**Background**

A builder of car-body welding fixtures needs an air-driven power clamp, complete with its jaws and mounting foot. It grips the edge of a 0.6 mm sheet panel from above and below during welding. Its upright central arm then swings clear for unloading. A panel released by an air failure could injure the operator.

**Goals**

- Open 120°, in about one second each way.
- Give 250 N m of clamping torque at 5 bar, with the piston area of a 50 mm bore. The line supplies 4 to 8 bar.
- Stay shut without air against a static opening torque of 1,300 N m.
- Carry 2.5 kg of further tooling on the moving jaw. All tooling together may put 5 N m of weight moment on the arm.
- Leave the panel unmarked, and let the fitter adjust the grip.
- Report "open" and "shut"; "shut" must mean secured.
- Let the sensors be changed with the clamp in place.
- Cost at most €600 to make, at 1,000 a year.

**Constraints**

- Shut, within 350 × 120 × 250 mm; at most 10 kg, for one fitter to lift.
- Weld spatter and dust.
- Panel underside 133.5 mm above the fixture, gripped 19 mm forward of the foot's two M10 screws, which stand 75 mm apart. Space under the cylinder is free for hoses. The fixture's top ends 48 mm forward of those screws; beyond it the arm may swing lower.
- Head: seats above and below, 75 mm apart and 55 long, each with two M8 and two 8 H7 holes, 30 mm across by 35 along. Flanks 50 mm apart, each with two M8 and two 8 H7 holes set crosswise at 35 × 55. The cylinder stays between the flank planes, so that a side bracket can pass it.
- Arm end 20 × 28 mm, with holes 6 H7, 9, 6 H7, 9 at 15 mm pitch, the first 9 mm from the tip.
- Air ports G1/4 (ISO 228). 24 V DC through one A-coded M12 plug.

## Design

## What the two torques ask for

The pads sit 53.5 mm behind the arm's pivot. Clamping at 250 N m therefore presses the panel with 250 / 0.0535 = 4.7 kN. The static 1,300 N m, if it comes in through the pads, is 24.3 kN. A 50 mm bore has 1,963 mm², so 5 bar gives 982 N and 8 bar gives 1,571 N.

| Choice | Taken | Alternative | Why it loses |
|---|---|---|---|
| Drive | Toggle that passes dead centre | Cylinder straight onto a 30 mm lever | 250 N m needs 8.3 kN, and the clamp opens when the air goes |
| Toggle's track | 23 mm below the pivot | On the rod's axis, 10 mm below | With the same crank and link the lever falls from 26.3 to 10.8 mm, and the link force at 250 N m rises from 9.5 to 23 kN |
| Cylinder | Oval bore, 37 × 61 | Round bore, 50 | With the same 3.5 mm wall the tube is 57 wide, and the flanks are 50 apart |
| Head | Steel | Aluminium | The pivot pin presses on its hole with 680 MPa (below) |
| Head blanks | Investment castings | Milled from bar | Each half needs a 4.5 kg block to leave about 1.7 kg, which works against the €600 |

## A lock that needs no air

The crank is 30 mm and the links 38 mm between centres. A 64 mm stroke turns the arm through 120°. Shut, the links stand 1° past square to the track, and the rollers rest against the ends of their grooves. At 1,300 N m the links carry 1,300 / 0.0263 = 49.5 kN. Only 49.5 × sin 1.1° = 0.9 kN of that acts along the track, and it pushes further into the lock. The rod carries none of it.

Raising the pivot would also give the 23 mm, but with a nose 13 mm taller. Instead a cranked fork carries the cross pin 13 mm below the rod. At 5 bar this offset puts 982 × 13 / 80.7 = 158 N on two bronze guide rollers, which run in slots on the rod's axis and keep the moment off the rod's bush.

Away from the lock, the drive's shortest effective lever is about 20 mm, near mid stroke. The 5 N m of tooling then asks for 250 N. At 4 bar there are 785 N to shut and, less the rod's area, 724 N to open.

## Pins and bushes under 49.5 kN

The cross pin and crank pin are pressed into both links, so the links' eyes never slide. The loaded movement happens in wrapped composite bushes, whose lining bears 250 MPa at rest:

- Pivot, 16 × 20: (49.5 + 24.3) kN / 320 mm² = 231 MPa.
- Crank, 18 × 12: 229 MPa.
- Track rollers, 12 × 10 each: 206 MPa.

The cross pin bends between links and rollers. At the links' inner shoulder the nominal stress is 175 N m / 217 mm³ = 800 MPa, and more at the root. It is therefore through-hardened bearing steel with ground radii of 0.5 and 0.8 mm.

The pivot's cheeks are only 4.35 mm thick under the nut seats. After chamfers each bears on 3.4 mm: 37 kN / (16 × 3.4) = 680 MPa. That is near the yield of a tempered casting, and the pin's bending adds to it at the inner edge, so the cheeks aren't shown to take it: edge pressure and casting grade have to be worked out before release. The pin itself sees 37 kN × 7.75 mm / 400 mm³, about 715 MPa, where tempered 42CrMo4 of its diameter yields at 900.

Each track roller presses on its groove along 8.25 mm, with up to about 3,150 MPa by Hertz. The groove's hardness and case depth have still to be set for that.

## An arm that is also the crank

One casting holds hub, crank and tooling pad, so no joint lies between the crank and the jaw's seat. Its neck is weakest at the stop button's hole, 18.5 × 24 mm less a hole 6 across and 5.5 deep. At 250 N m it sees 4.7 kN × 68.3 mm / 1,439 mm³, plus 11 MPa of pull: about 235 MPa. At 1,300 N m through the pads it sees about 1,210 MPa; a neck 17 mm wide would see 1,350, which is past yield even at 45 HRC. The shank above it, 18.5 × 24 mm, sees 24.3 kN × 71.5 mm / 1,776 mm³, plus 55 MPa of pull: about 1,030 MPa. The arm's end is the weakest: at the lower screw hole 11 × 28 mm are left, which see 24.3 kN × 73.5 mm / 1,437 mm³, plus 79 MPa of pull: about 1,320 MPa. The arm is therefore hardened to 45 HRC, and even then its end is about at yield.

## A flat cylinder that lands softly

The caps are 45 × 75 mm, inside the flanks and level with the seats. Both are 18 mm thick, which leaves 2.4 mm beside the port threads, and 1.7 mm where a seal groove crosses them; 16 mm would leave 1.4 and 0.7. Two flats on the rod clock the oval piston. One second for 64 mm is quick for a swinging jaw, so the piston's nut doubles as a cushion spear. Over the last 9.5 mm of opening it shuts the main passage, and the air leaves through a 1 mm bleed. Two polyurethane bumpers take the landing.

The ports face down. The sensor box reaches 18 mm below the lower seat, so the foot is 18.5 mm thick. The lower jaw makes up the other 40 mm to the panel.

## Gripping 0.6 mm sheet

The lower jaw is brass, to which spatter hardly sticks. The upper pads are 2 mm of polyurethane over 3 mm steel cores. They are set to bite 0.3 mm into the panel's thickness, which play, arm and pads must absorb as the toggle locks. Too much bite stalls the piston before the lock. A shim behind the jaw plate sets it, from 0.1 to 1.5 mm in steps of 0.05; 0.5 mm is the starting size. The fitter keeps the thickest that still locks at 4 bar, or at 4.5 bar on a line of 6 or more.

## "Shut" must mean locked

The shut switch has a range of 0.8 mm and is set to a gap of 0.4. Dead centre lies 0.7 mm further back, where the gap is 1.1 and the switch is nominally off. A stalled clamp gives no signal. On opening, though, the tolerances and hysteresis of IEC 60947-5-2 let it stay on to 1.14. A gap of 0.5 would put dead centre at 1.2, and the switch is sure to come on up to 0.65. The open switch looks at the fork's heel through the far cheek. Plug, board and both switches form one unit, its joints potted, changed from outside. The shut switch's lead lies in a covered duct, and no cable moves.

## Pieces and processes at 1,000 a year

| Piece | Material | Process | What it asks of the shape |
|---|---|---|---|
| Head halves | 42CrMo4 | Investment cast, milled; groove hardened and ground | Split on the middle plane, pockets open to the joint |
| Arm | 42CrMo4 | Investment cast, milled, hardened; bores ground | Raised pads where it is machined |
| Fork | 42CrMo4 | Milled from tempered bar | Flat profile, thinned nose |
| Links | 42CrMo4 | Laser-cut, hardened, ground | Plain plate |
| Cross and crank pins, track rollers | 100Cr6 | Turned, hardened, ground | Stepped rounds |
| Tube | 6063 | Extruded, broached, anodised | Constant section, 20° seal lead-ins |
| Caps, piston | 6061 | Milled | Ports and grooves a cutter can reach |
| Jaw block; foot | C45; S235 | Milled from bar | Few set-ups |
| Lower jaw; jaw plate | Brass; 6061 | Milled from bar | Few set-ups |
| Covers, bracket, flag, guard | DC01 | Laser-cut, bent where needed | 1 to 1.5 mm sheet |
| Pads | TPU on S235 | Moulded over the core | 1° draft |

The piston's oval lip seals are moulded in NBR, and the four tie bolts are headed from wire. The other seals and screws, the bushes, switches and fittings are bought.

## Build and service

1. Press bushes and stop button into the arm. Close the toggle by pressing the second link onto its pins.
2. Lay the toggle and rollers in the far half, add the near half, and tighten the pivot nuts.
3. Shim the arm's stop so that it touches as the toggle locks.
4. Push the rod, with piston and front cap on it, into the fork and press in the guide pin. Add guide rollers, tube, rear cap and four tie bolts.
5. Fit the sensor box, set the shut switch to a feeler, and close the covers.
6. Add foot and jaws, and pick the jaw shim.

Pads and jaw shim can be changed on the fixture.

## Check against the brief

| Target | Verdict |
|---|---|
| 120° | Met: 119.9° as the piston touches its bumpers, which then give. The arm's tip hangs about 42 mm below the fixture's top, past its edge |
| One second | To be tested; 64 mm at 80 mm/s is 0.8 s |
| 250 N m at 5 bar | Missed with old grease, and no reserve with fresh. Locking needs an estimated 975 N of the 982 with fresh grease, and 1,135 N with old grease, which misses. The full torque wants a 6 bar line and a shim picked at 5 bar; one picked at 4 or 4.5 bar grips with less. Question to the buyer, to be answered before release: may the full torque wait for 6 bar? If not, the toggle must grow by about a fifth, which brings the 1,135 N down to 946 and lengthens the clamp, where 36 mm are free. Either way only 4% is left on an estimate, so locking with old grease is to be tested |
| 1,300 N m without air | Missed. The load pushes the lock shut, but cheeks and grooves are open (above), and if the load enters at the pads the arm's end is about at yield at its lower screw hole, with no reserve. The jaw's two unhardened 6 mm dowels then see up to 24.3 kN / 56.5 mm² = 430 MPa in shear, and must become hardened ones. The end must stay 20 × 28 mm, so before release a steel has to be found that yields at least a tenth above the 1,320 MPa there, and the arm must then hold 1,300 N m on test |
| 2.5 kg, 5 N m | Met: 250 N needed, at least 724 N at 4 bar |
| Unmarked panel, adjustable grip | Shim provided. The 0.5 mm start may grip lightly; stiffness and marking to be tested |
| Signals, sensor change | Open and sensor change met. "Shut" missed at the switch's worst tolerance: it may come on only 0.13 mm past dead centre, and on opening may go off 0.04 mm too late. Its gap must become 0.5, set with care |
| 350 × 120 × 250 mm | Met: 314 × 105 × 224.5 |
| 10 kg | Met: about 8.3 kg by the model's volumes |
| Panel height, hole patterns, ports, plug | Met. A side bracket must clear cover screws 2.5 mm proud, the pivot pin's ends 0.8 mm proud and, on the far flank, the sensor box |
| Cylinder between the flanks | Met: 45 mm |
| Spatter and dust | Missed: a guard closes the upward side of the arm slot when shut, but the rest stays open. Before release it needs a closure that lets the arm pass, tested for its life under spatter and its drag. The polyurethane pads' life beside the weld is to be tested too |
| €600 | Not costed; quotes for 1,000 a year are needed before release. Cast head and arm, laser-cut links, bar-milled jaws and bought bushes serve it |

The model that follows doesn't have the larger toggle, the arm's stronger steel, the hardened dowels, the 0.5 mm switch gap or the slot's closure yet.

design.py (build123d, millimetres) builds the pieces and their assembly, and ends with product, the parts list, where each made piece names the folder of its shop programs. Its other words: bodies: what moves as one, the first standing still; joins: how the copies of a body hold; joints: a tree, each at 0 in the pose drawn; flexible: thin and springy; stops: copies that meet at the end of a range; loops: pins that close a linkage; couples: gears, screws, belts and cables; cables: drawn only; order: each copy with the way it comes from, and how far; show: about six seconds of the product at work; stands: false if it is held, hung or bolted down; mounted: what a wall, door or bench holds; edge: stands at a table's edge; yearly: how many are made in a year; spec: the ratings, loads, sizes and flows of such a product; drives: what moves each axis; tools: tool points with their payload; tolerances: datums, sizes and fits that matter, by piece. Part 1 of 3:

FILE: design.py
"""Pneumatic toggle-lock power clamp: 50 mm bore, upright central arm, 120 degrees of opening, with its jaws and foot plate."""
import functools
import math

from build123d import *


# x runs from the head's rear face to its nose, y from the joint between the halves, z from the rod's axis.
AXIS_Z = 56  # rod's axis above the floor

# ---- Threads, drills and screw heads
PITCH = {2: 0.4, 2.5: 0.45, 3: 0.5, 5: 0.8, 6: 1.0, 8: 1.25}
CLEARANCE = {2: 2.4, 2.5: 2.9, 3: 3.4, 5: 5.5, 6: 6.6, 8: 9}
CAP_HEAD = {2: (3.8, 1.5), 2.5: (4.5, 2), 3: (5.5, 2.5), 5: (8.5, 4), 6: (10, 5), 8: (13, 6)}  # ISO 4762: diameter, key
BUTTON_HEAD = {3: (5.7, 1.65, 2), 6: (10.5, 3.3, 4)}  # ISO 7380: diameter, height, key
COUNTERBORE = {5: 9, 6: 11, 8: 14}
DRILL_POINT = 140
LEAD_IN = 0.4  # chamfer at the mouths of tapped and reamed holes
EDGE, RIM = 0.4, 0.6  # broken edges, and the chamfers round the large recesses
SEAL_SLOPE = 20  # of every lead-in that a seal passes, ISO 3601-2
RUNNING, PRESS, PIN_PRESS = 0.03, 0.02, 0.03  # play; interference up to 8 across, and at the toggle's pins

# ---- Toggle
PIVOT_X, PIVOT_Z = 144.5, 10
CRANK, LINK = 30, 38  # between pin centres
CROSS_X, TRACK_Z = 171.2, -13  # cross pin with the clamp shut, 1 degree and 0.7 mm past dead centre
GUIDE_X = 90.5  # guide pin with the clamp shut
STROKE, OPENING = 64, 120
PIVOT_D, GUIDE_PIN_D = 16, 5
CRANK_JOURNAL, CRANK_SEAT = 18, 16  # crank pin: in the arm's bush, and in the links
CROSS_JOURNAL, CROSS_SEAT, ROLLER_PIN_D = 15, 13, 12  # cross pin: in the fork, in the links, and in the rollers' bushes
CROSS_ROOTS = (0.5, 0.8)  # ground radii where the cross pin steps down to the links, and to the rollers
BUSH_WALL, PIN_LEAD = 1, 0.5  # wrapped bushes, ISO 3547; chamfers on the pins
WEB_T, HUB_T, SIDE_PLAY = 12, 20, 0.15  # crank and fork nose, and the arm's hub: each as wide as its bush
THRUST_D, THRUST_T = 22, 0.5
SLOT_Y = HUB_T / 2 + THRUST_T + SIDE_PLAY  # each cheek of the head from the joint
LINK_T, LINK_Y, LINK_LEAD = 3.8, WEB_T / 2 + SIDE_PLAY, CROSS_ROOTS[0]  # the lead-in clears the cross pin's radius
EYE_R, CRANK_EYE_R, WAIST, WAIST_R, WAIST_ENDS = 9.5, 11, 9.2, 13.5, (14.3, 21)  # the waist clears the arm's hub
ROLLER_Y, ROLLER_L, ROLLER_BORE = LINK_Y + LINK_T + SIDE_PLAY, 10, ROLLER_PIN_D + 2 * BUSH_WALL
TRACK_W, TRACK_Y, TRACK_CORNER = 22, 20.3, 1  # roller groove, its floor, and the radius between them
GUIDE_W, GUIDE_ROLLER_Y, GUIDE_ROLLER_L = 9, 9.2, 14.4
ROLLER_PLAY, ROLLER_EDGE = 0.06, 0.3
ROLLER_LEAD, ROLLER_BEVEL = 0.8, 2.5  # the track roller's faces fall away to pass the arm's hub: along its axis, and along its radius
OVERRUN, SLOT_OVERRUN = 2, 0.5  # spare length of both grooves at 'open', and of the guide slot at 'shut'
HUB_BORE, CRANK_BORE = PIVOT_D + 2 * BUSH_WALL, CRANK_JOURNAL + 2 * BUSH_WALL
NUT_RECESS_D, NUT_SEAT_Y, PIVOT_STUD = 20.4, 15, 10.8
PIVOT_DRAW = 0.05  # the pin's shoulders lie this far under the seats, so that the nuts clamp the cheeks
WASHER_D, WASHER_T, PIVOT_NUT_H = 20, 1.5, 8  # the recess centres the washer
REACH = math.hypot(CROSS_X - PIVOT_X, TRACK_Z - PIVOT_Z)
CRANK_ANGLE = math.atan2(TRACK_Z - PIVOT_Z, CROSS_X - PIVOT_X) + math.acos((CRANK**2 + REACH**2 - LINK**2) / (2 * CRANK * REACH))
CRANK_X, CRANK_Z = CRANK * math.cos(CRANK_ANGLE), CRANK * math.sin(CRANK_ANGLE)  # from the pivot
LINK_ANGLE = math.degrees(math.atan2(PIVOT_Z + CRANK_Z - TRACK_Z, PIVOT_X + CRANK_X - CROSS_X))

# ---- Head: outlines are corners (x, z) or (x, z, radius)
FLANK_Y, BEVEL_Y, BLEND = 25, 20, 2
SEAT_Z, SEAT_X0, SEAT_X1, SEAT_GAP = 37.5, 43, 98, 0.5  # mounting seats above and below
TOP_Z, BOTTOM_Z, NOSE_R, FLANK_R = 44, -42.5, 44, 40
NOTCH_X0, NOTCH_X1 = SEAT_X0 - SEAT_GAP, SEAT_X1 + SEAT_GAP
NOSE_X, NOSE_Z = PIVOT_X + NOSE_R, PIVOT_Z + NOSE_R
HEAD_OUTLINE = [(0, TOP_Z), (NOTCH_X0, TOP_Z), (NOTCH_X0, SEAT_Z), (NOTCH_X1, SEAT_Z), (NOTCH_X1, 46), (113.5, 46), (119, NOSE_Z),
                (NOSE_X, NOSE_Z, NOSE_R), (NOSE_X, -27, 10), (158, BOTTOM_Z, 40), (NOTCH_X1, BOTTOM_Z), (NOTCH_X1, -SEAT_Z),
                (NOTCH_X0, -SEAT_Z), (NOTCH_X0, BOTTOM_Z), (26, BOTTOM_Z), (24.5, BOTTOM_Z), (0, BOTTOM_Z)]
FLANK_OUTLINE = [(0, 39.5), (38.5, 39.5), (41, 36.5), (100, 36.5), (102, 41.5), (114, 42), (119, PIVOT_Z + FLANK_R),
                 (PIVOT_X + FLANK_R, PIVOT_Z + FLANK_R, FLANK_R), (PIVOT_X + FLANK_R, -15, 8), (140.5, -37.5, 60), (101, -37.5), (99.5, -33.5),
                 (41, -33.5), (38, -38), (26, -38), (24.5, -41), (0, -41)]
CHIN_AT, CHIN_SLOPE, CHIN_BEVEL = (183.5, -15.2), 27, 51  # the nose's underside and its bevel to the flank
LUG_X0, LUG_X1 = 121, 134.5
LUG_SECTION = [(0, 50), (-22.5, 50), (-22.5, 51.8), (-19.5, 54.4, 4), (-19.5, 60, 15), (-14.5, 70.5, 2), (0, 70.5)]  # y, z
HEEL_OUTLINE, HEEL_Y = [(135, -38), (140, -51.5, 1.5), (153, -47.5, 1), (150, -38)], 15
STOP_X, STOP_Z, STOP_SCREW_Y, STOP_SCREW_Z = 141, 64, 10, 62
SHIM_T = 0.5  # behind the stop plate, picked so that the button touches as the toggle locks
STOP_PLATE_T = STOP_X - LUG_X1 - SHIM_T
STOP_FLANK = [(13.5, NOSE_Z + 0.2), (17.5, 59), (17.5, 63.5), (13, 69.5)]  # y, z
STOP_PLATE = STOP_FLANK + [(-y, z) for y, z in reversed(STOP_FLANK)]
REAR_WALL, ROOM_Z, POCKET_Y, CAST_FILLET = 4.5, 21.5, 17.5, 1.5
ROOM = [(REAR_WALL, -ROOM_Z, 3), (94, -ROOM_Z, 4), (99, -26, 4), (115.5, -26, 6), (131, -35.5, 30), (152, -35.5, 3), (160, -60), (200, -60), (200, 60),
        (STOP_X, 60), (STOP_X, 47, 4), (134, 36, 6), (118, 33, 6), (110.5, ROOM_Z, 3), (REAR_WALL, ROOM_Z, 10)]
FORK_POCKET = [(REAR_WALL, -ROOM_Z, 3), (92, -ROOM_Z, 3), (92, 6, 3), (110.5, 6, 3), (110.5, ROOM_Z, 3), (REAR_WALL, ROOM_Z, 10)]
NOSE_POCKET = [(142, 27, 3), (162, 22, 6), (167, 4, 3), (180, 4, 3), (179, 24, 20), (162, 43, 20), (146, 45, 3)]  # lightens the casting
TABLETS, TABLET_DEPTH = [(143.5, 34, 9.5, 20), (171, 10, 16, 22.5)], 1  # cast recesses: x, z, width, height
REAR_BEVEL = (4.5, 1)  # along x and y, above the cover
FLANK_HOLE_X, FLANK_HOLE_Z = (44.5, 79.5), 27.5  # side mounting: M8 and 8 H7, crosswise
SEAT_SCREW_X, SEAT_DOWEL_X, SEAT_HOLE_Y = 54.5, 89.5, 15  # narrow-face mounting, European pattern: M8 and 8 H7, 30 apart
MOUNT_THREAD, MOUNT_HOLE, MOUNT_DOWEL = 10.5, 11.5, 10  # depths
FLANK_THREAD, FLANK_DOWEL = 9, 9  # depths
HEAD_DOWELS = [(24.5, -31), (103.5, 40)]
MAIN_SCREW, MAIN_BORE = (25, 32), 13.5
MAIN_SEAT_Y, MAIN_THREAD = 8, 14
FAR_SCREWS, FAR_SEAT_Y, FAR_THREAD = [(34, -29), (112, -32), (126, 43)], 14, 12.5

# ---- Covers and duct; the far flank has the slot cover too
COVER_T, COVER_GAP = 1, 0.3
COVER_Y = FLANK_Y - COVER_T
DUCT_COVER = [(0.5, 22, 1), (88, 22, 1), (88, 33.5, 5), (132, 33.5, 8), (132, 7.5, 10), (104, 7.5, 6), (92, 15, 6), (12, 15, 5),
              (12, -26, 3), (24.5, -37.5, 3), (24.5, -41, 1), (0.5, -41, 4)]
DUCT_COVER_SCREWS = [(4.5, 19), (9, -37), (98, 15), (124.5, 30)]
SLOT_COVER = [(14, -8.5, 7), (101.5, -8.5, 7), (101.5, 8.5, 7), (14, 8.5, 7)]
SLOT_COVER_SCREWS = [(17, 0), (98, 0)]
COVER_THREAD, SWITCH_THREAD = 7.5, 5  # depths
DUCT_X, DUCT_Z, DUCT_TOP_Z, DROP_X, DUCT_W, DUCT_Y = 7, 18.5, 27.5, 16.5, 4, 20.8
DUCT_PATH = [(DROP_X, -38), (DROP_X, -34, 8), (DUCT_X, -25, 9), (DUCT_X, DUCT_Z, 9), (90, DUCT_Z, 10), (100, DUCT_TOP_Z, 10), (106, DUCT_TOP_Z)]
DROP_W, DROP_Y, DROP_Z, DROP_R = 7, 10.5, -35.4, 2.6  # an open notch takes the lead to the underside, and drains the duct

# ---- Switches: M5 x 0.5 barrels, IEC 60947-5-2
BARREL_D, BARREL_PITCH, BARREL_NUT, LEAD_D = 5, 0.5, (7, 2.5), 2.5
SHUT_X, SHUT_Y, SHUT_Z, SHUT_L = 98, -13, 15.5, 18  # its face looks at the flag along the stroke
SHUT_GAP = 0.4  # half its range: it is off again at dead centre, 0.7 further back
OPEN_X, OPEN_Z, OPEN_L, OPEN_GAP, OPEN_HOLE = 17.5, -16, 25, 0.7, 5.3  # it looks through the far cheek at the fork's heel
SWITCH_Y = 19.5  # ledge for the bracket
SWITCH_POCKET = [(102, 10, 3), (126.5, 10, 6), (126.5, 23.5, 3), (119, 31, 3), (102, 31, 3)]
SWITCH_WINDOW = [*SWITCH_POCKET[:3], (118.5, 31.5, 2.6), (118.5, 20.5, 1), (102, 20.5, 3)]
BRACKET_X, BRACKET_T, BRACKET_W, BRACKET_HOLE = 103, 1, 8, 5.2
BRACKET_FOOT = [(6, -BRACKET_W / 2), (6, 5.5, 1), (15, 5.5, 1), (15, 11.5, 2), (2 * BRACKET_T, 11.5, 1)]  # from the barrel's axis
BRACKET_SCREWS, BRACKET_SET = [(5.5, 8.5), (11.5, 8.5)], 1.6  # slots along the stroke

# ---- Fork and flag
FORK_X0, FORK_X1, FORK_W, FORK_TOP, FORK_BOTTOM = 79, 110, 18, 10, -20.5
FORK_NOSE = (124, -5.5, 10)  # the corner where its back is cranked down to pass under the arm's hub
ROD_END_D, ROD_END_L, FORK_HOLE = 10, 18, 19
ROD_FLOAT = 0.15  # the guide pin alone places the rod: its end has this play in the fork, and its shoulder stands this far off
FLAG_X, FLAG_END, FLAG_W, FLAG_T, FLAG_TOP, FLAG_REACH, FLAG_SCREW_Y, FLAG_THREAD = 104, 108.5, 16, 1.5, 19.5, 16, 4.5, 6

# ---- Arm, from the pivot
ARM_X0, ARM_X1, ARM_TIP, ARM_ROOT = 6, 34, 158.5, 83.5
ARM_W, ARM_CAST_W, ARM_PADS = 20, 18.5, [(84.5, 112), (144.5, ARM_TIP)]  # standard arm pad 20 x 28
SHANK_X1, NECK_X0, NECK_X1, NECK_TOP, NECK_T = 30, 2, 26.5, 60, 18.5
NECK_BLEND = 8  # the tooling face runs out into the neck, where the arm bends most
HUB_R, LOBE_R, THROAT_R, THROAT_Z, NAPE_R = 13, 12.5, 20, 42, 40
NAPE_X, NAPE_Z = NECK_X1 + NAPE_R - 0.5, 51
RELIEF_Z, RELIEF_R = 27, 9  # room for the links
GUARD_LEAN, GUARD_ROOT, GUARD_TOP, ROOT_R = 8, 29, 41, 8  # the guard's seat on the arm's back: its lean, and its ends along it
GUARD_SEAT = NAPE_X * math.cos(math.radians(GUARD_LEAN)) + NAPE_Z * math.sin(math.radians(GUARD_LEAN)) - NAPE_R
GUARD_T, GUARD_W, GUARD_TAB, GUARD_ARC = 1.5, 20, 16, (35, -13)  # it lies on the crank, and shuts the slot where that faces up; degrees from the seat's normal
GUARD_SCREW_Y, GUARD_SCREW_Z, GUARD_THREAD = 4, 36, 6
ARM_HOLE_END, ARM_HOLE_PITCH = 9, 15  # standard arm pattern: 6 H7 and 9 in turn
ARM_DOWEL_ZONE, BLOCK_DOWEL_ZONE = 0.01, 0.015  # position of each dowel hole; the standard allows 0.02 on their spacing
ARM_DOWELS = [ARM_TIP - ARM_HOLE_END - k * ARM_HOLE_PITCH for k in (0, 2)]
ARM_SCREWS = [ARM_TIP - ARM_HOLE_END - k * ARM_HOLE_PITCH for k in (1, 3)]
ARM_CROSS_HOLE, ARM_CROSS_D = (20, 94), 10
BUTTON_D, BUTTON_FLANGE, BUTTON_BOSS = 18, 2, 13
BUTTON_STUD_D, BUTTON_STUD_L, BUTTON_HOLE = 6, 4.5, 5.5
BUTTON_T = PIVOT_X + NECK_X0 - STOP_X

# ---- Cylinder
CAP_W, CAP_H, CAP_R, FRONT_CAP_T, REAR_CAP_T, TUBE_L = 45, 75, 1.5, 18, 18, 89.5
BORE_W, BORE_H, TUBE_WALL = 37, 61, 3.5  # oval bore with the area of a 50 mm circle
TIE_Y, TIE_Z, TIE_SINK, TIE_L, TIE_THREAD = 16.5, 32, 5.5, 132, 13.3
TIE_SHANK, TIE_ROLLED, TIE_SOCKET = 4.5, 16, 2.7
TUBE_LEAD, BORE_STOCK = 2.5, 0.3  # length of the lead-in at each end; what is broached off the extruded bore
SPIGOT_L, SPIGOT_PLAY, SPIGOT_EDGE = 4, 0.25, 0.3
CORD, CORD_GROOVE = 1, (1.2, 1.5, 0.75)  # face seal, thin because it passes over the port: its groove from the bore's wall, width, depth
PORT_D, PORT_PITCH, PORT_DRILL, PORT_THREAD, PORT_DEPTH = 13.16, 1.337, 11.8, 9, 16  # G1/4, ISO 228
PASSAGE_D, PASSAGE_Z, PASSAGE_FLARE = 6, -23, 2
PILOT_D, PILOT_L, PILOT_PLAY = 26, 3.5, 0.05  # centres the front cap in the head
ROD_D, ROD_ROOM, GLAND_D, BUSH_L, WIPER_D, WIPER_L = 14, 0.5, 20, 12, 22, 3
ROD_SEAL_L, ROD_SEAL_GROOVE = 4, (2, 4.5)  # groove: from the spigot's end, width
ROD_NECK_D, ROD_NECK_L, ROD_SEAT_L, ROD_RUNOUT, ROD_LEAD = 9, 23, 9, 2.5, 2
KEY_W, KEY_DEPTH, KEY_SLOT_L, KEY_PLAY, KEY_RUNOUT = 11, 3, 23, 0.05, 2  # two flats on the rod clock the oval piston
PISTON_T, PISTON_PLAY, BAND_PLAY = 15.5, 0.8, 0.15
LIP_GROOVE, BAND_GROOVE = (1.3, 3.2, 3.5), (5.7, 4.1, 1.65)  # start, width, depth from the bore
LIP_SECTION = [(-3.3, 0), (-0.4, 0), (0.45, 2.8), (-0.6, 2.8), (-1.4, 1.3), (-2.1, 1.3), (-2.8, 2.8), (-3.75, 2.8)]  # from the bore's wall
NECK_RING, NECK_GROOVE = (6.5, 1.5), (3.5, 2, 6.6)  # O-ring: bore, cord; its groove: from the rod's shoulder, width, diameter
SPEAR_D, SPEAR_L, SPEAR_THREAD, SPEAR_FLATS, SPEAR_LEAD = 16, 19, 12.5, (10, 3.5), 5.5  # the piston's nut is the cushion's spear; its flats (across, long) end within the lead-in, clear of the seal's lip
CUSHION_BORE, CUSHION_DEPTH, CUSHION_GROOVE = 17.5, 19.5, (1.5, 5.2, 22)  # groove: from the spigot's end, width, diameter
BLEED_D, BLEED_Z, BLEED_MOUTH = 1, -12.7, (1.5, 6)  # the trapped air leaves here, and the piston lands at about 70 mm/s
BUMPER_D, BUMPER_T, BUMPER_SINK, BUMPER_GRIP, BUMPER_Z = 14, 6, 4.5, 0.3, 21.5
TUBE_X = -FRONT_CAP_T - TUBE_L
PISTON_X = TUBE_X + SPIGOT_L + BUMPER_T - BUMPER_SINK + STROKE  # its rear face with the clamp shut
SHOULDER_X = PISTON_X + PISTON_T - KEY_DEPTH  # where the rod bears on it
ROD_L = FORK_X0 - ROD_FLOAT - SHOULDER_X
FITTING_HEX, FITTING_CORNERS, FITTING_BODY, FITTING_H, FITTING_COLLAR, AIR_TUBE = 14, 15.5, 13.6, 15.5, 2.5, 8

# ---- Sensor box: a tongue under the head, and a potted case on the far flank. Its x is the head's, y runs down from the rod's axis, z out from the far flank
BOX_L, BOX_H, BOX_END_Y, BOX_R, BOX_CHAMFER = 20, 13, -20, 0.6, 5
BOX_RIM, BOX_FOOT = -BOTTOM_Z, BOX_H - BOTTOM_Z
CASE_L, CASE_TOP, CASE_T, CASE_R, CASE_FLOOR, POTTING_Z = 28, 9.5, 20, 1.5, 4, 19.5
BOX_SCREWS, BOX_THREAD = [(4.2, 14), (4.2, 37.5)], 6
ROOM_X0, ROOM_X1, ROOM_Y0, ROOM_Y1, ROOM_R = 8.5, 26, 11.5, 53.5, 3.1
BOX_ROOM = [(ROOM_X0, ROOM_Y0, ROOM_R), (ROOM_X1, ROOM_Y0, ROOM_R), (ROOM_X1, ROOM_Y1, ROOM_R), (ROOM_X0, ROOM_Y1, ROOM_R)]
BOX_WELL = [(13.8, ROOM_Y0, ROOM_R), BOX_ROOM[1], (ROOM_X1, 47.8, ROOM_R), (ROOM_X0, 47.8, ROOM_R), (ROOM_X0, 17.5, ROOM_R), (13.8, 17.5, 1.5)]  # for the leads
CHANNEL_ENDS, CHANNEL_DEPTH, LEAD_HOLE = (-17, 9), 4, 3  # the shut switch's lead lies in the tongue, from and to the head's y
LEAD_AT = (DROP_X, BOX_RIM + CHANNEL_DEPTH / 2)
PLUG_Y, PLUG_Z, PLUG_NECK, PLUG_PITCH, PLUG_THREAD = 26, 9.5, 8, 0.75, 8  # M12 plug, screwed into the case's rear wall
BOARD_Z, BOARD_T, BOARD_THREAD = 15, 1, 4
BOARD_OUTLINE = [(9, 12, 2.6), (24.5, 12, 2.6), (24.5, 53, 2.6), (9, 53, 2.6)]  # the resin runs in along its edge
BOARD_SCREWS = [(11.4, 14.7), (12, 50.4)]
WIRE_D, WIRE_PITCH, PLUG_PADS_X = 1.3, 2.54, 14  # the M12 plug's four wires, 0.25 mm2

# ---- Tooling
JAW_W, FIXED_JAW_TOP = 50, 77.5
FIXED_JAW = [(SEAT_X0, SEAT_Z), (SEAT_X1, SEAT_Z), (SEAT_X1, 51.5), (102.5, 51.5), (102.5, FIXED_JAW_TOP, 1), (68, FIXED_JAW_TOP, 4), (SEAT_X0, 63.5, 1.5)]
JAW_SLOPE = math.degrees(math.atan2(FIXED_JAW[-2][1] - FIXED_JAW[-1][1], FIXED_JAW[-2][0] - FIXED_JAW[-1][0]))
FIXED_JAW_GRIP, FOOT_GRIP = 11.5, 8  # metal under the screw heads
PAD_X, PAD_Y, PAD_SIZE, PAD_R, PAD_SCREW_PITCH, PAD_THREAD, DRAFT = 91, 16, (26, 18, 5), 3, 12, 7.5, 1
PAD_FACE, PAD_WALL, PAD_SINK = 2, 1.5, 6.8  # polyurethane over and round the steel core; the countersinks
PANEL_T = 0.6  # the sheet that the jaws are made for
PAD_BITE = 0.3  # what the toggle's play, the arm and the pads give together as the clamp locks on the panel
JAW_SHIM_T = 0.5  # picked from 0.1 to 1.5 in steps of 0.05, to set the grip and to take up wear
JAW_PLATE_X0, JAW_PLATE_X1, JAW_PLATE_T = 78, 117, 14
PAD_Z = FIXED_JAW_TOP + PANEL_T - PAD_BITE
JAW_PLATE_Z = PAD_Z + PAD_SIZE[2]
JAW_SCREW_X, JAW_SCREW_Y, JAW_SCREW_SINK = 109, 15, 7
DOWEL_HOLE, BLOCK_THREADS = 12, {6: 11, 8: 14}  # depths
BLOCK_W, BLOCK_X0, BLOCK_WAIST, BLOCK_X1 = 48.5, 89, (123.5, 134), PIVOT_X + ARM_X0
BLOCK_Z0, BLOCK_TOP, BLOCK_LIP = JAW_PLATE_Z + JAW_PLATE_T + JAW_SHIM_T, 166, 3.5
BLOCK_BEVEL, BLOCK_SLOT, BLOCK_BLEND = (24.5, 23), (21, 11), 10.5  # along x and z; width and depth; radius
FOOT_L, FOOT_T, FOOT_HOLE_X, FOOT_HOLE_Y, FOOT_HOLE_D = 105, 18.5, 72, 37.5, 11

UP, DOWN = (Align.CENTER, Align.CENTER, Align.MIN), (Align.CENTER, Align.CENTER, Align.MAX)
X, Y, Z = Vector(1, 0, 0), Vector(0, 1, 0), Vector(0, 0, 1)
TIES = [(y, z) for y in (-TIE_Y, TIE_Y) for z in (-TIE_Z, TIE_Z)]


# ---- Sketches and cutters
def rounded_path(corners, closed=True):
    """Lines through the corners (u, v), with an arc at each corner (u, v, radius)."""
    spots, runs = [Vector(*c[:2]) for c in corners], []
    for k, (corner, spot) in enumerate(zip(corners, spots)):
        if len(corner) == 2:
            runs.append((spot,))
            continue
        back, on = (spots[k - 1] - spot).normalized(), (spots[(k + 1) % len(spots)] - spot).normalized()
        half, radius = math.acos(back.dot(on)) / 2, corner[2]
        crown = spot + (back + on).normalized() * radius * (1 / math.sin(half) - 1)
        runs.append((spot + back * radius / math.tan(half), crown, spot + on * radius / math.tan(half)))
    return joined(runs, closed)


def belt_path(circles):
    """A closed line drawn anticlockwise round circles (u, v, radius): a negative radius is a hollow, 0 a corner."""
    spans = []
    for (u0, v0, r0), (u1, v1, r1) in zip(circles, circles[1:] + circles[:1]):
        way = math.atan2(v1 - v0, u1 - u0) - math.acos((r0 - r1) / math.hypot(u1 - u0, v1 - v0))
        spans.append(way)
    runs = []
    for k, (u, v, r) in enumerate(circles):
        turn = (spans[k] - spans[k - 1]) % math.tau - (math.tau if r < 0 else 0)
        runs.append(tuple(Vector(u + r * math.cos(spans[k - 1] + f * turn), v + r * math.sin(spans[k - 1] + f * turn)) for f in ((0, 0.5, 1) if r else (0,))))
    return joined(runs, True)


def joined(runs, closed):
    edges = []
    for k, run in enumerate(runs):
        if len(run) == 3:
            edges.append(Edge.make_three_point_arc(*run))
        following = runs[(k + 1) % len(runs)][0]
        if (closed or k + 1 < len(runs)) and (following - run[-1]).length > 1e-6:
            edges.append(Edge.make_line(run[-1], following))
    return Wire(edges)


def facing_up(wire):
    face = Face(wire)
    return face if face.normal_at().Z > 0 else -face


def outline(corners):
    return facing_up(rounded_path(corners))


def flank(y):
    """The sketch plane (x, z) that lies y toward the viewer from the joint."""
    return Plane.XZ.offset(y)


def mouth(point, out):
    """The place of a hole or a screw: on a face at point, with out pointing away from the work."""
    return Plane(origin=point, z_dir=out).location


def turned(corners):
    """A solid of revolution about z from corners (radius, z)."""
    with BuildPart() as solid:
        with BuildSketch(Plane.XZ):
            add(outline(corners))
        revolve(axis=Axis.Z)
    return solid.part


def point_of(d):
    return d / 2 / math.tan(math.radians(DRILL_POINT / 2))


def drilled(d, depth, lead=0.0):
    """A drilled or reamed hole with the drill's point below its depth."""
    rim = [(d / 2 + lead, 0), (d / 2, -lead)] if lead else [(d / 2, 0)]
    return turned([(0, 0), *rim, (d / 2, -depth), (0, -depth - point_of(d))])


def tap_drill(d, pitch=None):
    return round(d - (pitch or PITCH[d]) + 1e-6, 2 if d < 3 else 1)


def pilot_depth(d, depth, pitch=None):
    return depth + 1.6 * (pitch or PITCH[d])


def tapped(d, depth, pitch=None, core=None, deep=None):
    """A tapped hole: the thread at its major diameter, and the tap drill beyond it."""
    core, deep = core or tap_drill(d, pitch), deep or pilot_depth(d, depth, pitch)
    lead = min(LEAD_IN, d / 12)
    return turned([(0, 0), (d / 2 + lead, 0), (d / 2, -lead), (d / 2, -depth), (core / 2, -depth), (core / 2, -deep), (0, -deep - point_of(core))])


def counterbored(d, sink, through, bore=None, lead=0.0):
    r = (bore or COUNTERBORE[d]) / 2
    rim = [(r + lead, 0), (r, -lead)] if lead else [(r, 0)]
    return turned([(0, 0), *rim, (r, -sink), (CLEARANCE[d] / 2, -sink), (CLEARANCE[d] / 2, -through), (0, -through)])


def reamed_through(d, length, lead=LEAD_IN, far_lead=LEAD_IN):
    far = [(d / 2, far_lead - length), (d / 2 + far_lead, -length)] if far_lead else [(d / 2, -length)]
    return turned([(0, 0), (d / 2 + lead, 0), (d / 2, -lead), *far, (0, -length)])


def mouth_chamfer(d, lead):
    return turned([(0, 0), (d / 2 + lead, 0), (d / 2, -lead), (0, -lead)])


def seal_lead(length):
    """How far a lead-in of that length opens."""
    return length * math.tan(math.radians(SEAL_SLOPE))


def oval(inset=0.0):
    """The cylinder's bore, or an outline inset from it, upright in the sketch."""
    with BuildSketch() as sketch:
        SlotOverall(BORE_H - 2 * inset, BORE_W - 2 * inset, rotation=90)
    return sketch.sketch


def oval_ring(section):
    """A ring along x that follows the bore; section lies in (distance from the bore's wall, x)."""
    straight = BORE_H - BORE_W
    with BuildPart() as ring:
        for side in (1, -1):
            start = Plane(origin=(0, side * BORE_W / 2, side * straight / 2), x_dir=(0, side, 0), z_dir=(0, 0, -side)) * section
            extrude(start, amount=straight, dir=(0, 0, -side))
            revolve(start, axis=Axis((0, 0, side * straight / 2), X), revolution_arc=180)
    return ring.part


def oval_groove(x, width, depth):
    with BuildPart() as groove:
        with BuildSketch(Plane.YZ.offset(x)):
            add(oval(-1))
            add(oval(depth), mode=Mode.SUBTRACT)
        extrude(amount=width)
    return groove.part


# ---- Head
def track():
    with BuildSketch() as sketch:
        with Locations((CROSS_X - (STROKE + OVERRUN) / 2, TRACK_Z)):
            SlotCenterToCenter(STROKE + OVERRUN, TRACK_W)
    return sketch.sketch


def guide_slot():
    with BuildSketch() as sketch:
        with Locations((GUIDE_X + (SLOT_OVERRUN - STROKE - OVERRUN) / 2, 0)):
            SlotCenterToCenter(STROKE + OVERRUN + SLOT_OVERRUN, GUIDE_W)
    return sketch.sketch


def cover_seat(corners):
    with BuildSketch() as sketch:
        add(outline(corners))
        offset(amount=COVER_GAP)
    return sketch.sketch


def duct_cover_seat():
    """It runs out at the rear and at the underside."""
    return cover_seat([(-4, DUCT_COVER[0][1]), *DUCT_COVER[1:-2], (DUCT_COVER[-2][0], -48), (-4, -48)])


def duct():
    with BuildSketch() as sketch:
        add(facing_up(rounded_path(DUCT_PATH, closed=False).offset_2d(DUCT_W / 2)))
    return sketch.sketch


def drop():
    x0, x1, below = DROP_X - DROP_W / 2, DROP_X + DROP_W / 2, BOTTOM_Z - 2 * DROP_R
    return outline([(x0, below, DROP_R), (x1, below, DROP_R), (x1, DROP_Z, DROP_R), (x0, DROP_Z, DROP_R)])


def cast_pocket(sketch, depth, corner=CAST_FILLET):
    """A hollow from the joint into the near half, rounded at its floor."""
    with BuildPart() as pocket:
        with BuildSketch(flank(0)):
            add(sketch)
        extrude(amount=depth)
        fillet(pocket.faces().sort_by(Axis.Y)[0].edges(), corner)
    return pocket.part


@functools.cache
def head_room():
    """Room for the toggle, open round the nose for the arm."""
    with BuildPart() as room:
        for corners, depth in ((ROOM, SLOT_Y), (FORK_POCKET, POCKET_Y), (NOSE_POCKET, POCKET_Y)):
            add(cast_pocket(outline(corners), depth))
    return room.part


@functools.cache
def head_casting():
    """The near half of the head with all that is cast in it."""
    slope, bevel = math.radians(CHIN_SLOPE), math.radians(CHIN_BEVEL)
    chin = Plane(origin=(CHIN_AT[0], -FLANK_Y, CHIN_AT[1]), x_dir=(math.cos(slope), 0, math.sin(slope)),
                 z_dir=(math.sin(slope) * math.cos(bevel), -math.sin(bevel), -math.cos(slope) * math.cos(bevel)))
    with BuildPart() as half:
        with BuildSketch(flank(0)):
            add(outline(HEAD_OUTLINE))
        extrude(amount=BEVEL_Y)
        add(Solid.make_loft([flank(BEVEL_Y) * rounded_path(HEAD_OUTLINE), flank(FLANK_Y) * rounded_path(FLANK_OUTLINE)], ruled=True))
        split(bisect_by=chin, keep=Keep.BOTTOM)
        round_flank, round_side = (half.edges().filter_by(Plane.XZ).filter_by_position(Axis.Y, -y, -y) for y in (FLANK_Y, BEVEL_Y))
        fillet([e for e in round_flank if e.center().X > 0]
               + [e for e in round_side if e.center().X > NOTCH_X1 + 1 or e.center().Z > SEAT_Z and e.center().X < NOTCH_X0 - 1], BLEND)
        with BuildSketch(Plane.YZ.offset(LUG_X0)):  # lug for the arm stop
            add(outline(LUG_SECTION))
        extrude(amount=LUG_X1 - LUG_X0)
        with BuildSketch(flank(0)):  # heel at the end of the bottom wall
            add(outline(HEEL_OUTLINE))
        extrude(amount=HEEL_Y)
        with BuildSketch(Plane.XY.offset(DUCT_COVER[0][1])):
            add(outline([(-REAR_BEVEL[0], 2 * REAR_BEVEL[1] - FLANK_Y), (-REAR_BEVEL[0], -FLANK_Y), (REAR_BEVEL[0], -FLANK_Y)]))
        extrude(amount=TOP_Z, mode=Mode.SUBTRACT)
        add(head_room(), mode=Mode.SUBTRACT)
        with BuildSketch(flank(FLANK_Y)):
            for x, z, width, height in TABLETS:
                with Locations((x, z)):
                    RectangleRounded(width, height, 2.5)
        extrude(amount=-TABLET_DEPTH, mode=Mode.SUBTRACT)
    return half.part


def flank_holes(kind):
    """The side mounting pattern: kind 1 gives the threads, -1 the dowel holes."""
    return [(FLANK_HOLE_X[0], kind * FLANK_HOLE_Z), (FLANK_HOLE_X[1], -kind * FLANK_HOLE_Z)]


def bracket_screws():
    return [(BRACKET_X + u, SHUT_Z + v) for u, v in BRACKET_SCREWS]


def groove_lead(sketch, y, way):
    """The chamfer round a groove that begins at y; way is 1 if it runs toward the flank."""
    with BuildPart() as lead:
        with BuildSketch(flank(y)):
            add(sketch)
            offset(amount=LEAD_IN)
        extrude(amount=way * LEAD_IN, taper=45)
    return lead.part


@functools.cache
def head_half():
    """What both halves have machined alike, on the near one."""
    with BuildPart() as half:
        add(head_casting())
        chamfer(half.edges().filter_by(Axis.X).filter_by(lambda e: (e.center() - Vector(NOTCH_X0 / 2, 0, TOP_Z)).length < 1), EDGE)  # the seam on top
        add(cast_pocket(track(), TRACK_Y, TRACK_CORNER), mode=Mode.SUBTRACT)
        add(groove_lead(track(), SLOT_Y, 1), mode=Mode.SUBTRACT)
        for sketch, floor in ((guide_slot(), 0), (cover_seat(SLOT_COVER), COVER_Y)):
            with BuildSketch(flank(floor)):
                add(sketch)
            extrude(amount=FLANK_Y, mode=Mode.SUBTRACT)
        add(groove_lead(guide_slot(), COVER_Y, -1), mode=Mode.SUBTRACT)  # the guide rollers go in from outside
        with Locations(mouth((PIVOT_X, -SLOT_Y, PIVOT_Z), Y)):
            add(drilled(PIVOT_D, FLANK_Y, LEAD_IN), mode=Mode.SUBTRACT)
        with Locations(mouth((PIVOT_X, -FLANK_Y, PIVOT_Z), -Y)):
            add(reamed_through(NUT_RECESS_D, FLANK_Y - NUT_SEAT_Y, RIM, 0), mode=Mode.SUBTRACT)
        with Locations(*[mouth((x, -FLANK_Y, z), -Y) for x, z in flank_holes(1)]):
            add(tapped(8, FLANK_THREAD), mode=Mode.SUBTRACT)
        with Locations(*[mouth((x, -FLANK_Y, z), -Y) for x, z in flank_holes(-1)]):
            add(drilled(8, FLANK_DOWEL, LEAD_IN), mode=Mode.SUBTRACT)
        with Locations(*[mouth((x, -FLANK_Y, z), -Y) for x, z in HEAD_DOWELS]):
            add(mouth_chamfer(6, LEAD_IN), mode=Mode.SUBTRACT)
        with Locations(*[mouth((x, -COVER_Y, z), -Y) for x, z in SLOT_COVER_SCREWS]):
            add(tapped(2.5, COVER_THREAD), mode=Mode.SUBTRACT)
        for side in (1, -1):
            with Locations(mouth((SEAT_SCREW_X, -SEAT_HOLE_Y, side * SEAT_Z), side * Z)):
                add(tapped(8, MOUNT_THREAD), mode=Mode.SUBTRACT)
            with Locations(mouth((SEAT_DOWEL_X, -SEAT_HOLE_Y, side * SEAT_Z), side * Z)):
                add(drilled(8, MOUNT_HOLE, LEAD_IN), mode=Mode.SUBTRACT)
            with Locations(mouth((0, -TIE_Y, side * TIE_Z), -X)):
                add(tapped(5, TIE_THREAD), mode=Mode.SUBTRACT)
        with Locations(mouth((0, 0, 0), X)):
            Cylinder(PILOT_D / 2, REAR_WALL + 1, align=UP, mode=Mode.SUBTRACT)
        with Locations(mouth((LUG_X0, -STOP_SCREW_Y, STOP_SCREW_Z), X)):
            Cylinder(CLEARANCE[6] / 2, LUG_X1 - LUG_X0, align=UP, mode=Mode.SUBTRACT)
    return half.part


def make_near_housing():
    with BuildPart() as housing:
        add(head_half())
        for sketch, floor in ((duct_cover_seat(), COVER_Y), (duct(), DUCT_Y), (drop(), DROP_Y), (outline(SWITCH_POCKET), SWITCH_Y), (outline(SWITCH_WINDOW), 0)):
            with BuildSketch(flank(floor)):
                add(sketch)
            extrude(amount=FLANK_Y, mode=Mode.SUBTRACT)
        with Locations(*[mouth((x, -COVER_Y, z), -Y) for x, z in DUCT_COVER_SCREWS]):
            add(tapped(2.5, COVER_THREAD), mode=Mode.SUBTRACT)
        with Locations(*[mouth((x, -SWITCH_Y, z), -Y) for x, z in bracket_screws()]):
            add(tapped(2, SWITCH_THREAD), mode=Mode.SUBTRACT)
        with Locations(*[mouth((x, 0, z), Y) for x, z in HEAD_DOWELS]):
            add(drilled(6, FLANK_Y, LEAD_IN), mode=Mode.SUBTRACT)
        with Locations(mouth((MAIN_SCREW[0], -FLANK_Y, MAIN_SCREW[1]), -Y)):
            add(counterbored(8, FLANK_Y - MAIN_SEAT_Y, FLANK_Y, MAIN_BORE, RIM), mode=Mode.SUBTRACT)
        with Locations(*[mouth((x, 0, z), Y) for x, z in FAR_SCREWS]):
            add(tapped(6, FAR_THREAD), mode=Mode.SUBTRACT)
    return housing.part


def make_far_housing():
    with BuildPart() as housing:
        add(mirror(head_half(), about=Plane.XZ, mode=Mode.PRIVATE))
        with Locations(*[mouth((x, 0, z), -Y) for x, z in HEAD_DOWELS]):
            add(drilled(6 - PRESS, FLANK_Y, LEAD_IN), mode=Mode.SUBTRACT)
        with Locations(mouth((MAIN_SCREW[0], 0, MAIN_SCREW[1]), -Y)):
            add(tapped(8, MAIN_THREAD), mode=Mode.SUBTRACT)
        with Locations(*[mouth((x, FLANK_Y, z), Y) for x, z in FAR_SCREWS]):
            add(counterbored(6, FLANK_Y - FAR_SEAT_Y, FLANK_Y, lead=RIM), mode=Mode.SUBTRACT)
        with Locations(*[mouth((x, FLANK_Y, -y), Y) for x, y in BOX_SCREWS]):
            add(tapped(3, BOX_THREAD), mode=Mode.SUBTRACT)
        with Locations(mouth((OPEN_X, FLANK_Y, OPEN_Z), Y)):
            add(drilled(OPEN_HOLE, FLANK_Y - POCKET_Y, LEAD_IN), mode=Mode.SUBTRACT)
    return housing.part


def cover(corners, screws):
    with BuildPart() as plate:
        with BuildSketch(flank(0)):
            add(outline(corners))
            with Locations(*screws):
                Circle(CLEARANCE[2.5] / 2, mode=Mode.SUBTRACT)
        extrude(amount=COVER_T)
    return plate.part


def make_duct_cover():
    return cover(DUCT_COVER, DUCT_COVER_SCREWS)


def make_slot_cover():
    return cover(SLOT_COVER, SLOT_COVER_SCREWS)


def stop_blank(hole, thickness):
    with BuildPart() as plate:
        with BuildSketch(Plane.YZ):
            add(outline([(y, z - STOP_SCREW_Z) for y, z in STOP_PLATE]))
            with Locations((-STOP_SCREW_Y, 0), (STOP_SCREW_Y, 0)):
                Circle(hole / 2, mode=Mode.SUBTRACT)
        extrude(amount=thickness)
    return plate.part


def make_stop_plate():
    return stop_blank(6, STOP_PLATE_T)  # M6


def make_stop_shim():
    return stop_blank(CLEARANCE[6], SHIM_T)


# ---- Arm and toggle
def guard_frame():
    """From the pivot, with x square to the guard's seat."""
    return Rot(0, -GUARD_LEAN, 0)


def guard_screws(lift=0.0):
    return [guard_frame() * mouth((GUARD_SEAT + lift, side * GUARD_SCREW_Y, GUARD_SCREW_Z), X) for side in (-1, 1)]


def neck_outline():
    root = Vector(GUARD_SEAT + ROOT_R, GUARD_ROOT).rotate(Axis.Z, GUARD_LEAN)
    return facing_up(belt_path([(NECK_X1, NECK_TOP, 0), (NECK_X0, NECK_TOP, 0), (NECK_X0 - THROAT_R, THROAT_Z, -THROAT_R), (0, 0, HUB_R),
                                (CRANK_X, CRANK_Z, LOBE_R), (root.X, root.Y, -ROOT_R), (NAPE_X, NAPE_Z, -NAPE_R)]))


def link_room():
    with BuildSketch() as sketch:
        add(outline([(0, 0), (HUB_R, 0), (HUB_R, RELIEF_Z, RELIEF_R), (50, RELIEF_Z), (50, -30), (0, -30)]))
        Circle(HUB_R, mode=Mode.SUBTRACT)
    return sketch.sketch


BLEND_Z = NECK_TOP + math.sqrt(NECK_BLEND**2 - (NECK_BLEND - ARM_X0 + NECK_X0)**2)  # where the blend meets the tooling face


def bar_outline():
    with BuildSketch() as sketch:
        add(outline([(NECK_X0, NECK_TOP), (NECK_X1, NECK_TOP), (SHANK_X1, NECK_TOP + 4), (SHANK_X1, ARM_ROOT - 2), (ARM_X1, ARM_ROOT, 3), (ARM_X1, ARM_TIP, 1.5), (ARM_X0, ARM_TIP, 1.5),
                     (ARM_X0, BLEND_Z), (NECK_X0, BLEND_Z)]))
        with Locations((ARM_X0 - NECK_BLEND, BLEND_Z)):
            Circle(NECK_BLEND, mode=Mode.SUBTRACT)
    return sketch.sketch


@functools.cache
def arm_body():
    """The arm without its holes."""
    (root0, root1), (tip0, tip1) = ARM_PADS
    cast, pad = ARM_CAST_W / 2, ARM_W / 2
    side = [(NECK_T / 2, NECK_TOP), (cast, NECK_TOP + 2), (cast, root0 - 2.5), (pad, root0), (pad, root1), (cast, root1 + 1), (cast, tip0 - 1), (pad, tip0),
            (pad, tip1 - 1), (pad - 1, tip1)]
    with BuildPart() as arm:
        with BuildSketch(flank(0)):
            add(bar_outline())
        extrude(amount=ARM_W, both=True)
        with BuildSketch(Plane.YZ):
            add(outline(side + [(-y, z) for y, z in reversed(side)]))
        extrude(amount=2 * ARM_X1, mode=Mode.INTERSECT)
        with BuildSketch(flank(0)):
            add(neck_outline())
        extrude(amount=NECK_T / 2, both=True)
        with BuildSketch(flank(WEB_T / 2), flank(-WEB_T / 2 - HUB_T)):
            add(link_room())
        extrude(amount=HUB_T, mode=Mode.SUBTRACT)
        with BuildSketch(flank(0)):
            Circle(HUB_R)
        extrude(amount=HUB_T / 2, both=True)
    return arm.part


def make_arm():
    with BuildPart() as arm:
        add(arm_body())
        for (x, z), d, width in (((0, 0), HUB_BORE, HUB_T), ((CRANK_X, CRANK_Z), CRANK_BORE, WEB_T), (ARM_CROSS_HOLE, ARM_CROSS_D, ARM_W)):
            with Locations(mouth((x, -width / 2, z), -Y)):
                add(reamed_through(d, width), mode=Mode.SUBTRACT)
        with Locations(*[mouth((ARM_X0, 0, z), -X) for z in ARM_DOWELS]):
            add(reamed_through(6, ARM_X1 - ARM_X0, far_lead=0), mode=Mode.SUBTRACT)
        with Locations(*[mouth((ARM_X0, 0, z), X) for z in ARM_SCREWS]):
            Cylinder(CLEARANCE[8] / 2, ARM_X1 - ARM_X0, align=UP, mode=Mode.SUBTRACT)
        with Locations(mouth((NECK_X0, 0, STOP_Z - PIVOT_Z), -X)):
            add(drilled(BUTTON_STUD_D, BUTTON_HOLE, LEAD_IN), mode=Mode.SUBTRACT)
        with Locations(*guard_screws()):
            add(tapped(3, GUARD_THREAD), mode=Mode.SUBTRACT)
    return arm.part


def guard_side(lift):
    """A face of the guard's tab, from its top round the bend to where the arc begins; lift is its distance from the arm."""
    start, seat, r = math.radians(GUARD_ARC[0]), GUARD_SEAT + lift, NOSE_R - GUARD_T + lift
    return [(seat, GUARD_TOP), (seat, (r - seat * math.cos(start)) / math.sin(start), 2 * GUARD_T - lift), (r * math.cos(start), r * math.sin(start))]

def make_guard():
    start, end = GUARD_ARC
    with BuildPart() as guard:
        with BuildSketch(flank(0)):
            add(outline(guard_side(0) + guard_side(GUARD_T)[::-1]))
        extrude(amount=GUARD_TAB / 2, both=True)
        with BuildSketch(Plane.XY.rotated((0, -start, 0))):
            with Locations((NOSE_R - GUARD_T / 2, 0)):
                Rectangle(GUARD_T, GUARD_W)
        revolve(axis=Axis.Y, revolution_arc=start - end)
        with Locations(*[mouth((GUARD_SEAT, side * GUARD_SCREW_Y, GUARD_SCREW_Z), X) for side in (1, -1)]):
            Cylinder(CLEARANCE[3] / 2, GUARD_T, align=UP, mode=Mode.SUBTRACT)
    return guard.part


def fork_outline():
    """From the guide pin: the heel takes the rod, and the nose has the eye for the cross pin."""
    corners = [(FORK_X0, FORK_TOP), (FORK_X0, FORK_BOTTOM), (CROSS_X, FORK_BOTTOM), (CROSS_X, FORK_NOSE[1]), FORK_NOSE, (FORK_X1, FORK_TOP)]
    with BuildSketch() as sketch:
        add(outline([(x - GUIDE_X, *rest) for x, *rest in corners]))
        with Locations((CROSS_X - GUIDE_X, TRACK_Z)):
            Circle(EYE_R)
        fillet(sketch.vertices().filter_by(lambda v: abs(v.X - (CROSS_X - GUIDE_X)) < EYE_R - 1), 8)
    return sketch.sketch


def make_fork():
    with BuildPart() as fork:
        with BuildSketch(flank(0)):
            add(fork_outline())
        extrude(amount=FORK_W / 2, both=True)
        with Locations(*[(FORK_X1 - GUIDE_X, side * (WEB_T + FORK_W) / 2, 0) for side in (1, -1)]):  # the nose is thinned to lie between the links
            Box(CROSS_X, FORK_W, 2 * ROOM_Z + EYE_R, align=(Align.MIN, Align.CENTER, Align.CENTER), mode=Mode.SUBTRACT)
        with Locations(mouth((CROSS_X - GUIDE_X, -WEB_T / 2, TRACK_Z), -Y)):
            add(reamed_through(CROSS_JOURNAL, WEB_T), mode=Mode.SUBTRACT)
        with Locations(mouth((0, -FORK_W / 2, 0), -Y)):
            add(reamed_through(GUIDE_PIN_D, FORK_W), mode=Mode.SUBTRACT)
        with Locations(mouth((FORK_X0 - GUIDE_X, 0, 0), -X)):
            add(drilled(ROD_END_D, FORK_HOLE, LEAD_IN), mode=Mode.SUBTRACT)
        with Locations(*[(FLAG_X - GUIDE_X, side * FLAG_SCREW_Y, FORK_TOP) for side in (1, -1)]):
            add(tapped(3, FLAG_THREAD), mode=Mode.SUBTRACT)
    return fork.part


LINK_EYES = [(0, CROSS_SEAT), (LINK, CRANK_SEAT)]


def link_outline():
    across = WAIST / 2 + WAIST_R
    return facing_up(belt_path([(0, 0, EYE_R), *[(x, -across, -WAIST_R) for x in WAIST_ENDS], (LINK, 0, CRANK_EYE_R),
                                *[(x, across, -WAIST_R) for x in reversed(WAIST_ENDS)]]))


def make_link():
    with BuildPart() as link:
        with BuildSketch():
            add(link_outline())
        extrude(amount=-LINK_T)
        for x, d in LINK_EYES:  # chamfered on the inner face, where the pins enter
            with Locations((x, 0)):
                add(reamed_through(d, LINK_T, LINK_LEAD, 0), mode=Mode.SUBTRACT)
    return link.part


def pin_profile(steps):
    """A pin that is alike at both ends. steps: diameter and end of each, from the middle outward; each has a lead-in."""
    half = []
    for (d, end), (following, _) in zip(steps, steps[1:] + [(0, 0)]):
        drop = min(PIN_LEAD / 2, (d - following) / 2)
        half += [(d / 2, end - PIN_LEAD), (d / 2 - drop, end)] + [(following / 2, end)] * (drop == PIN_LEAD / 2)
    return [(r, -z) for r, z in reversed(half)] + half


# Both toggle pins are pressed into both links up to their shoulders, so that they turn only in bushes and in the lightly loaded fork
CRANK_PIN = [(CRANK_JOURNAL - RUNNING, LINK_Y), (CRANK_SEAT + PIN_PRESS, LINK_Y + LINK_T)]
CROSS_PIN = [(CROSS_JOURNAL - RUNNING, LINK_Y), (CROSS_SEAT + PIN_PRESS, LINK_Y + LINK_T), (ROLLER_PIN_D - RUNNING, ROLLER_Y + ROLLER_L - SIDE_PLAY)]
GUIDE_PIN = [(GUIDE_PIN_D + PRESS, FORK_W / 2), (GUIDE_PIN_D - RUNNING, GUIDE_ROLLER_Y + GUIDE_ROLLER_L)]


def make_crank_pin():
    return turned(pin_profile(CRANK_PIN))


def cross_pin_profile():
    """Each step has a radius at its root. The outer one is a cone, which leads the link onto its seat."""
    (journal, shoulder), (seat, step), (stub, end) = [(d / 2, y) for d, y in CROSS_PIN]
    half = [(journal, shoulder - PIN_LEAD), (journal - PIN_LEAD / 2, shoulder), (seat, shoulder, CROSS_ROOTS[0]), (seat, step - seat + stub), (stub, step, CROSS_ROOTS[1]),
            (stub, end - PIN_LEAD), (stub - PIN_LEAD / 2, end), (0, end)]
    return [(r, -z, *root) for r, z, *root in reversed(half)] + half


def make_cross_pin():
    return turned(cross_pin_profile())


def make_guide_pin():
    return turned(pin_profile(GUIDE_PIN))


RELIEF = (6.2, 2)  # behind an M8 thread: diameter, width
PIVOT_SHOULDER = NUT_SEAT_Y - PIVOT_DRAW


def pivot_profile():
    r, (neck, wide), shoulder, end = (PIVOT_D - RUNNING) / 2, RELIEF, PIVOT_SHOULDER, NUT_SEAT_Y + PIVOT_STUD
    half = [(r, shoulder - PIN_LEAD), (r - PIN_LEAD, shoulder), (neck / 2, shoulder), (neck / 2, shoulder + wide), (4, shoulder + wide), (4, end - 0.9), (3.1, end), (0, end)]
    return [(r, -z) for r, z in reversed(half)] + half


def make_pivot_pin():
    return turned(pivot_profile())  # M8 at both ends


def sleeve(bore, d, length, edge):
    with BuildPart() as ring:
        Cylinder(d / 2, length, align=UP)
        Hole(bore / 2)
        if edge:
            chamfer(ring.edges().filter_by(GeomType.CIRCLE), edge)
    return ring.part


def make_track_roller():
    with BuildPart() as roller:
        Cylinder((TRACK_W - ROLLER_PLAY) / 2, ROLLER_L, align=UP)
        chamfer(roller.edges().filter_by(GeomType.CIRCLE), ROLLER_LEAD, ROLLER_BEVEL, reference=roller.faces().filter_by(GeomType.CYLINDER)[0])
        with Locations((0, 0, ROLLER_L)):
            add(reamed_through(ROLLER_BORE, ROLLER_L, ROLLER_EDGE, ROLLER_EDGE), mode=Mode.SUBTRACT)
    return roller.part


def make_guide_roller():
    return sleeve(GUIDE_PIN_D, GUIDE_W - 2 * ROLLER_PLAY, GUIDE_ROLLER_L, ROLLER_EDGE)


def make_thrust_washer():
    return sleeve(PIVOT_D + 0.3, THRUST_D, THRUST_T, 0)


def button_profile():
    r, boss, stud = BUTTON_D / 2, BUTTON_BOSS / 2, (BUTTON_STUD_D + PRESS) / 2
    return [(0, BUTTON_T), (boss - RIM, BUTTON_T), (boss, BUTTON_T - RIM), (boss, BUTTON_FLANGE), (r - EDGE, BUTTON_FLANGE), (r, BUTTON_FLANGE - EDGE), (r, 0),
            (stud, 0), (stud, PIN_LEAD - BUTTON_STUD_L), (stud - PIN_LEAD, -BUTTON_STUD_L), (0, -BUTTON_STUD_L)]


def make_stop_button():
    return turned(button_profile())


def angle_section(thickness, foot, leg):
    """Bent sheet from its outer corner: the foot along +u, the leg along +v."""
    return outline([(foot, 0), (foot, thickness), (thickness, thickness, thickness), (thickness, leg), (0, leg), (0, 0, 2 * thickness)])


FLAG_X0 = SHUT_X - SHUT_GAP - FLAG_T


def flag_holes():
    with BuildSketch() as holes:
        with Locations(*[(FLAG_X - FLAG_X0, side * FLAG_SCREW_Y) for side in (1, -1)]):
            Circle(CLEARANCE[3] / 2)
    return holes.sketch


def make_flag():
    height, root = FLAG_TOP - FORK_TOP, 2 * FLAG_T
    with BuildPart() as flag:
        with BuildSketch(flank(0)):
            add(angle_section(FLAG_T, FLAG_END - FLAG_X0, height))
        extrude(amount=FLAG_W / 2, both=True)
        with Locations((0, 0, root)):  # the vane reaches out to the switch
            Box(FLAG_T, FLAG_REACH, height - root, align=(Align.MIN, Align.MAX, Align.MIN))
        extrude(flag_holes(), amount=FLAG_T, mode=Mode.SUBTRACT)
    return flag.part


BRACKET_AXIS = SWITCH_Y + BRACKET_T + SHUT_Y  # the barrel's axis from the foot's outer face
BRACKET_LEG = BRACKET_AXIS + BRACKET_W / 2


def bracket_foot():
    with BuildSketch() as foot:
        add(outline([(2 * BRACKET_T, BRACKET_W / 2), *[(u, -v, *rest) for u, v, *rest in BRACKET_FOOT]]))
        with Locations(*[(u, -v) for u, v in BRACKET_SCREWS]):
            SlotCenterToCenter(BRACKET_SET, CLEARANCE[2], mode=Mode.SUBTRACT)
    return foot.sketch


def make_switch_bracket():
    with BuildPart() as bracket:
        with BuildSketch(flank(0)):
            add(angle_section(BRACKET_T, 3 * BRACKET_T, BRACKET_LEG))
        extrude(amount=BRACKET_W / 2, both=True)
        extrude(bracket_foot(), amount=BRACKET_T)
        with Locations(mouth((0, 0, BRACKET_AXIS), X)):
            Cylinder(BRACKET_HOLE / 2, BRACKET_T, align=UP, mode=Mode.SUBTRACT)
    return bracket.part


# ---- Cylinder
def end_cap(thickness):
    """A cap from x = 0 back to -thickness, with its spigot and the groove for its face seal toward +x, and its G1/4 port."""
    start, width, depth = CORD_GROOVE
    with BuildPart() as cap:
        Box(thickness, CAP_W, CAP_H, align=(Align.MAX, Align.CENTER, Align.CENTER))
        fillet(cap.edges().filter_by(Axis.X), CAP_R)
        chamfer([e for f in cap.faces().filter_by(Axis.X) for e in f.edges()], EDGE)
        with BuildSketch(Plane.YZ):
            add(oval(SPIGOT_PLAY / 2))
        extrude(amount=SPIGOT_L)
        chamfer(cap.faces().sort_by(Axis.X)[-1].edges(), SPIGOT_EDGE)
        with BuildSketch(Plane.YZ):
            add(oval(-start - width))
            add(oval(-start), mode=Mode.SUBTRACT)
        extrude(amount=-depth, mode=Mode.SUBTRACT)
        with Locations(mouth((-thickness / 2, 0, -CAP_H / 2), -Z)):
            add(tapped(PORT_D, PORT_THREAD, core=PORT_DRILL, deep=PORT_DEPTH), mode=Mode.SUBTRACT)
        with Locations(*[mouth((0, y, z), X) for y, z in TIES]):
            Cylinder(CLEARANCE[5] / 2, thickness, align=DOWN, mode=Mode.SUBTRACT)
    return cap.part


def seal_groove(start, width, d):
    """Inside a cap's central bore, from the spigot's end."""
    return mouth((SPIGOT_L - start, 0, 0), X) * turned([(0, 0), (d / 2, 0), (d / 2, -width), (0, -width)])


RISER_L = CAP_H / 2 - CUSHION_BORE / 2 + 1  # from the port up into the cushion's bore
BLEED_L = SPIGOT_L + (REAR_CAP_T - PASSAGE_D + BLEED_D) / 2


def make_rear_cap():
    with BuildPart() as cap:
        add(end_cap(REAR_CAP_T))
        with Locations(*[mouth((-REAR_CAP_T, y, z), -X) for y, z in TIES]):
            Cylinder(COUNTERBORE[5] / 2, TIE_SINK, align=DOWN, mode=Mode.SUBTRACT)
        with Locations(*[mouth((SPIGOT_L, 0, side * BUMPER_Z), X) for side in (1, -1)]):
            add(reamed_through(BUMPER_D, BUMPER_SINK, far_lead=0), mode=Mode.SUBTRACT)
        with Locations(mouth((SPIGOT_L, 0, 0), X)):  # air cushion: once the spear is in its seal, only the bleed is open
            add(reamed_through(CUSHION_BORE, CUSHION_DEPTH, far_lead=0), mode=Mode.SUBTRACT)
        add(seal_groove(*CUSHION_GROOVE), mode=Mode.SUBTRACT)
        with Locations(mouth((-REAR_CAP_T / 2, 0, -CAP_H / 2), -Z)):
            add(drilled(PASSAGE_D, RISER_L), mode=Mode.SUBTRACT)
        with Locations(mouth((SPIGOT_L, 0, BLEED_Z), X)):
            add(drilled(*BLEED_MOUTH), mode=Mode.SUBTRACT)
            add(drilled(BLEED_D, BLEED_L), mode=Mode.SUBTRACT)
    return cap.part
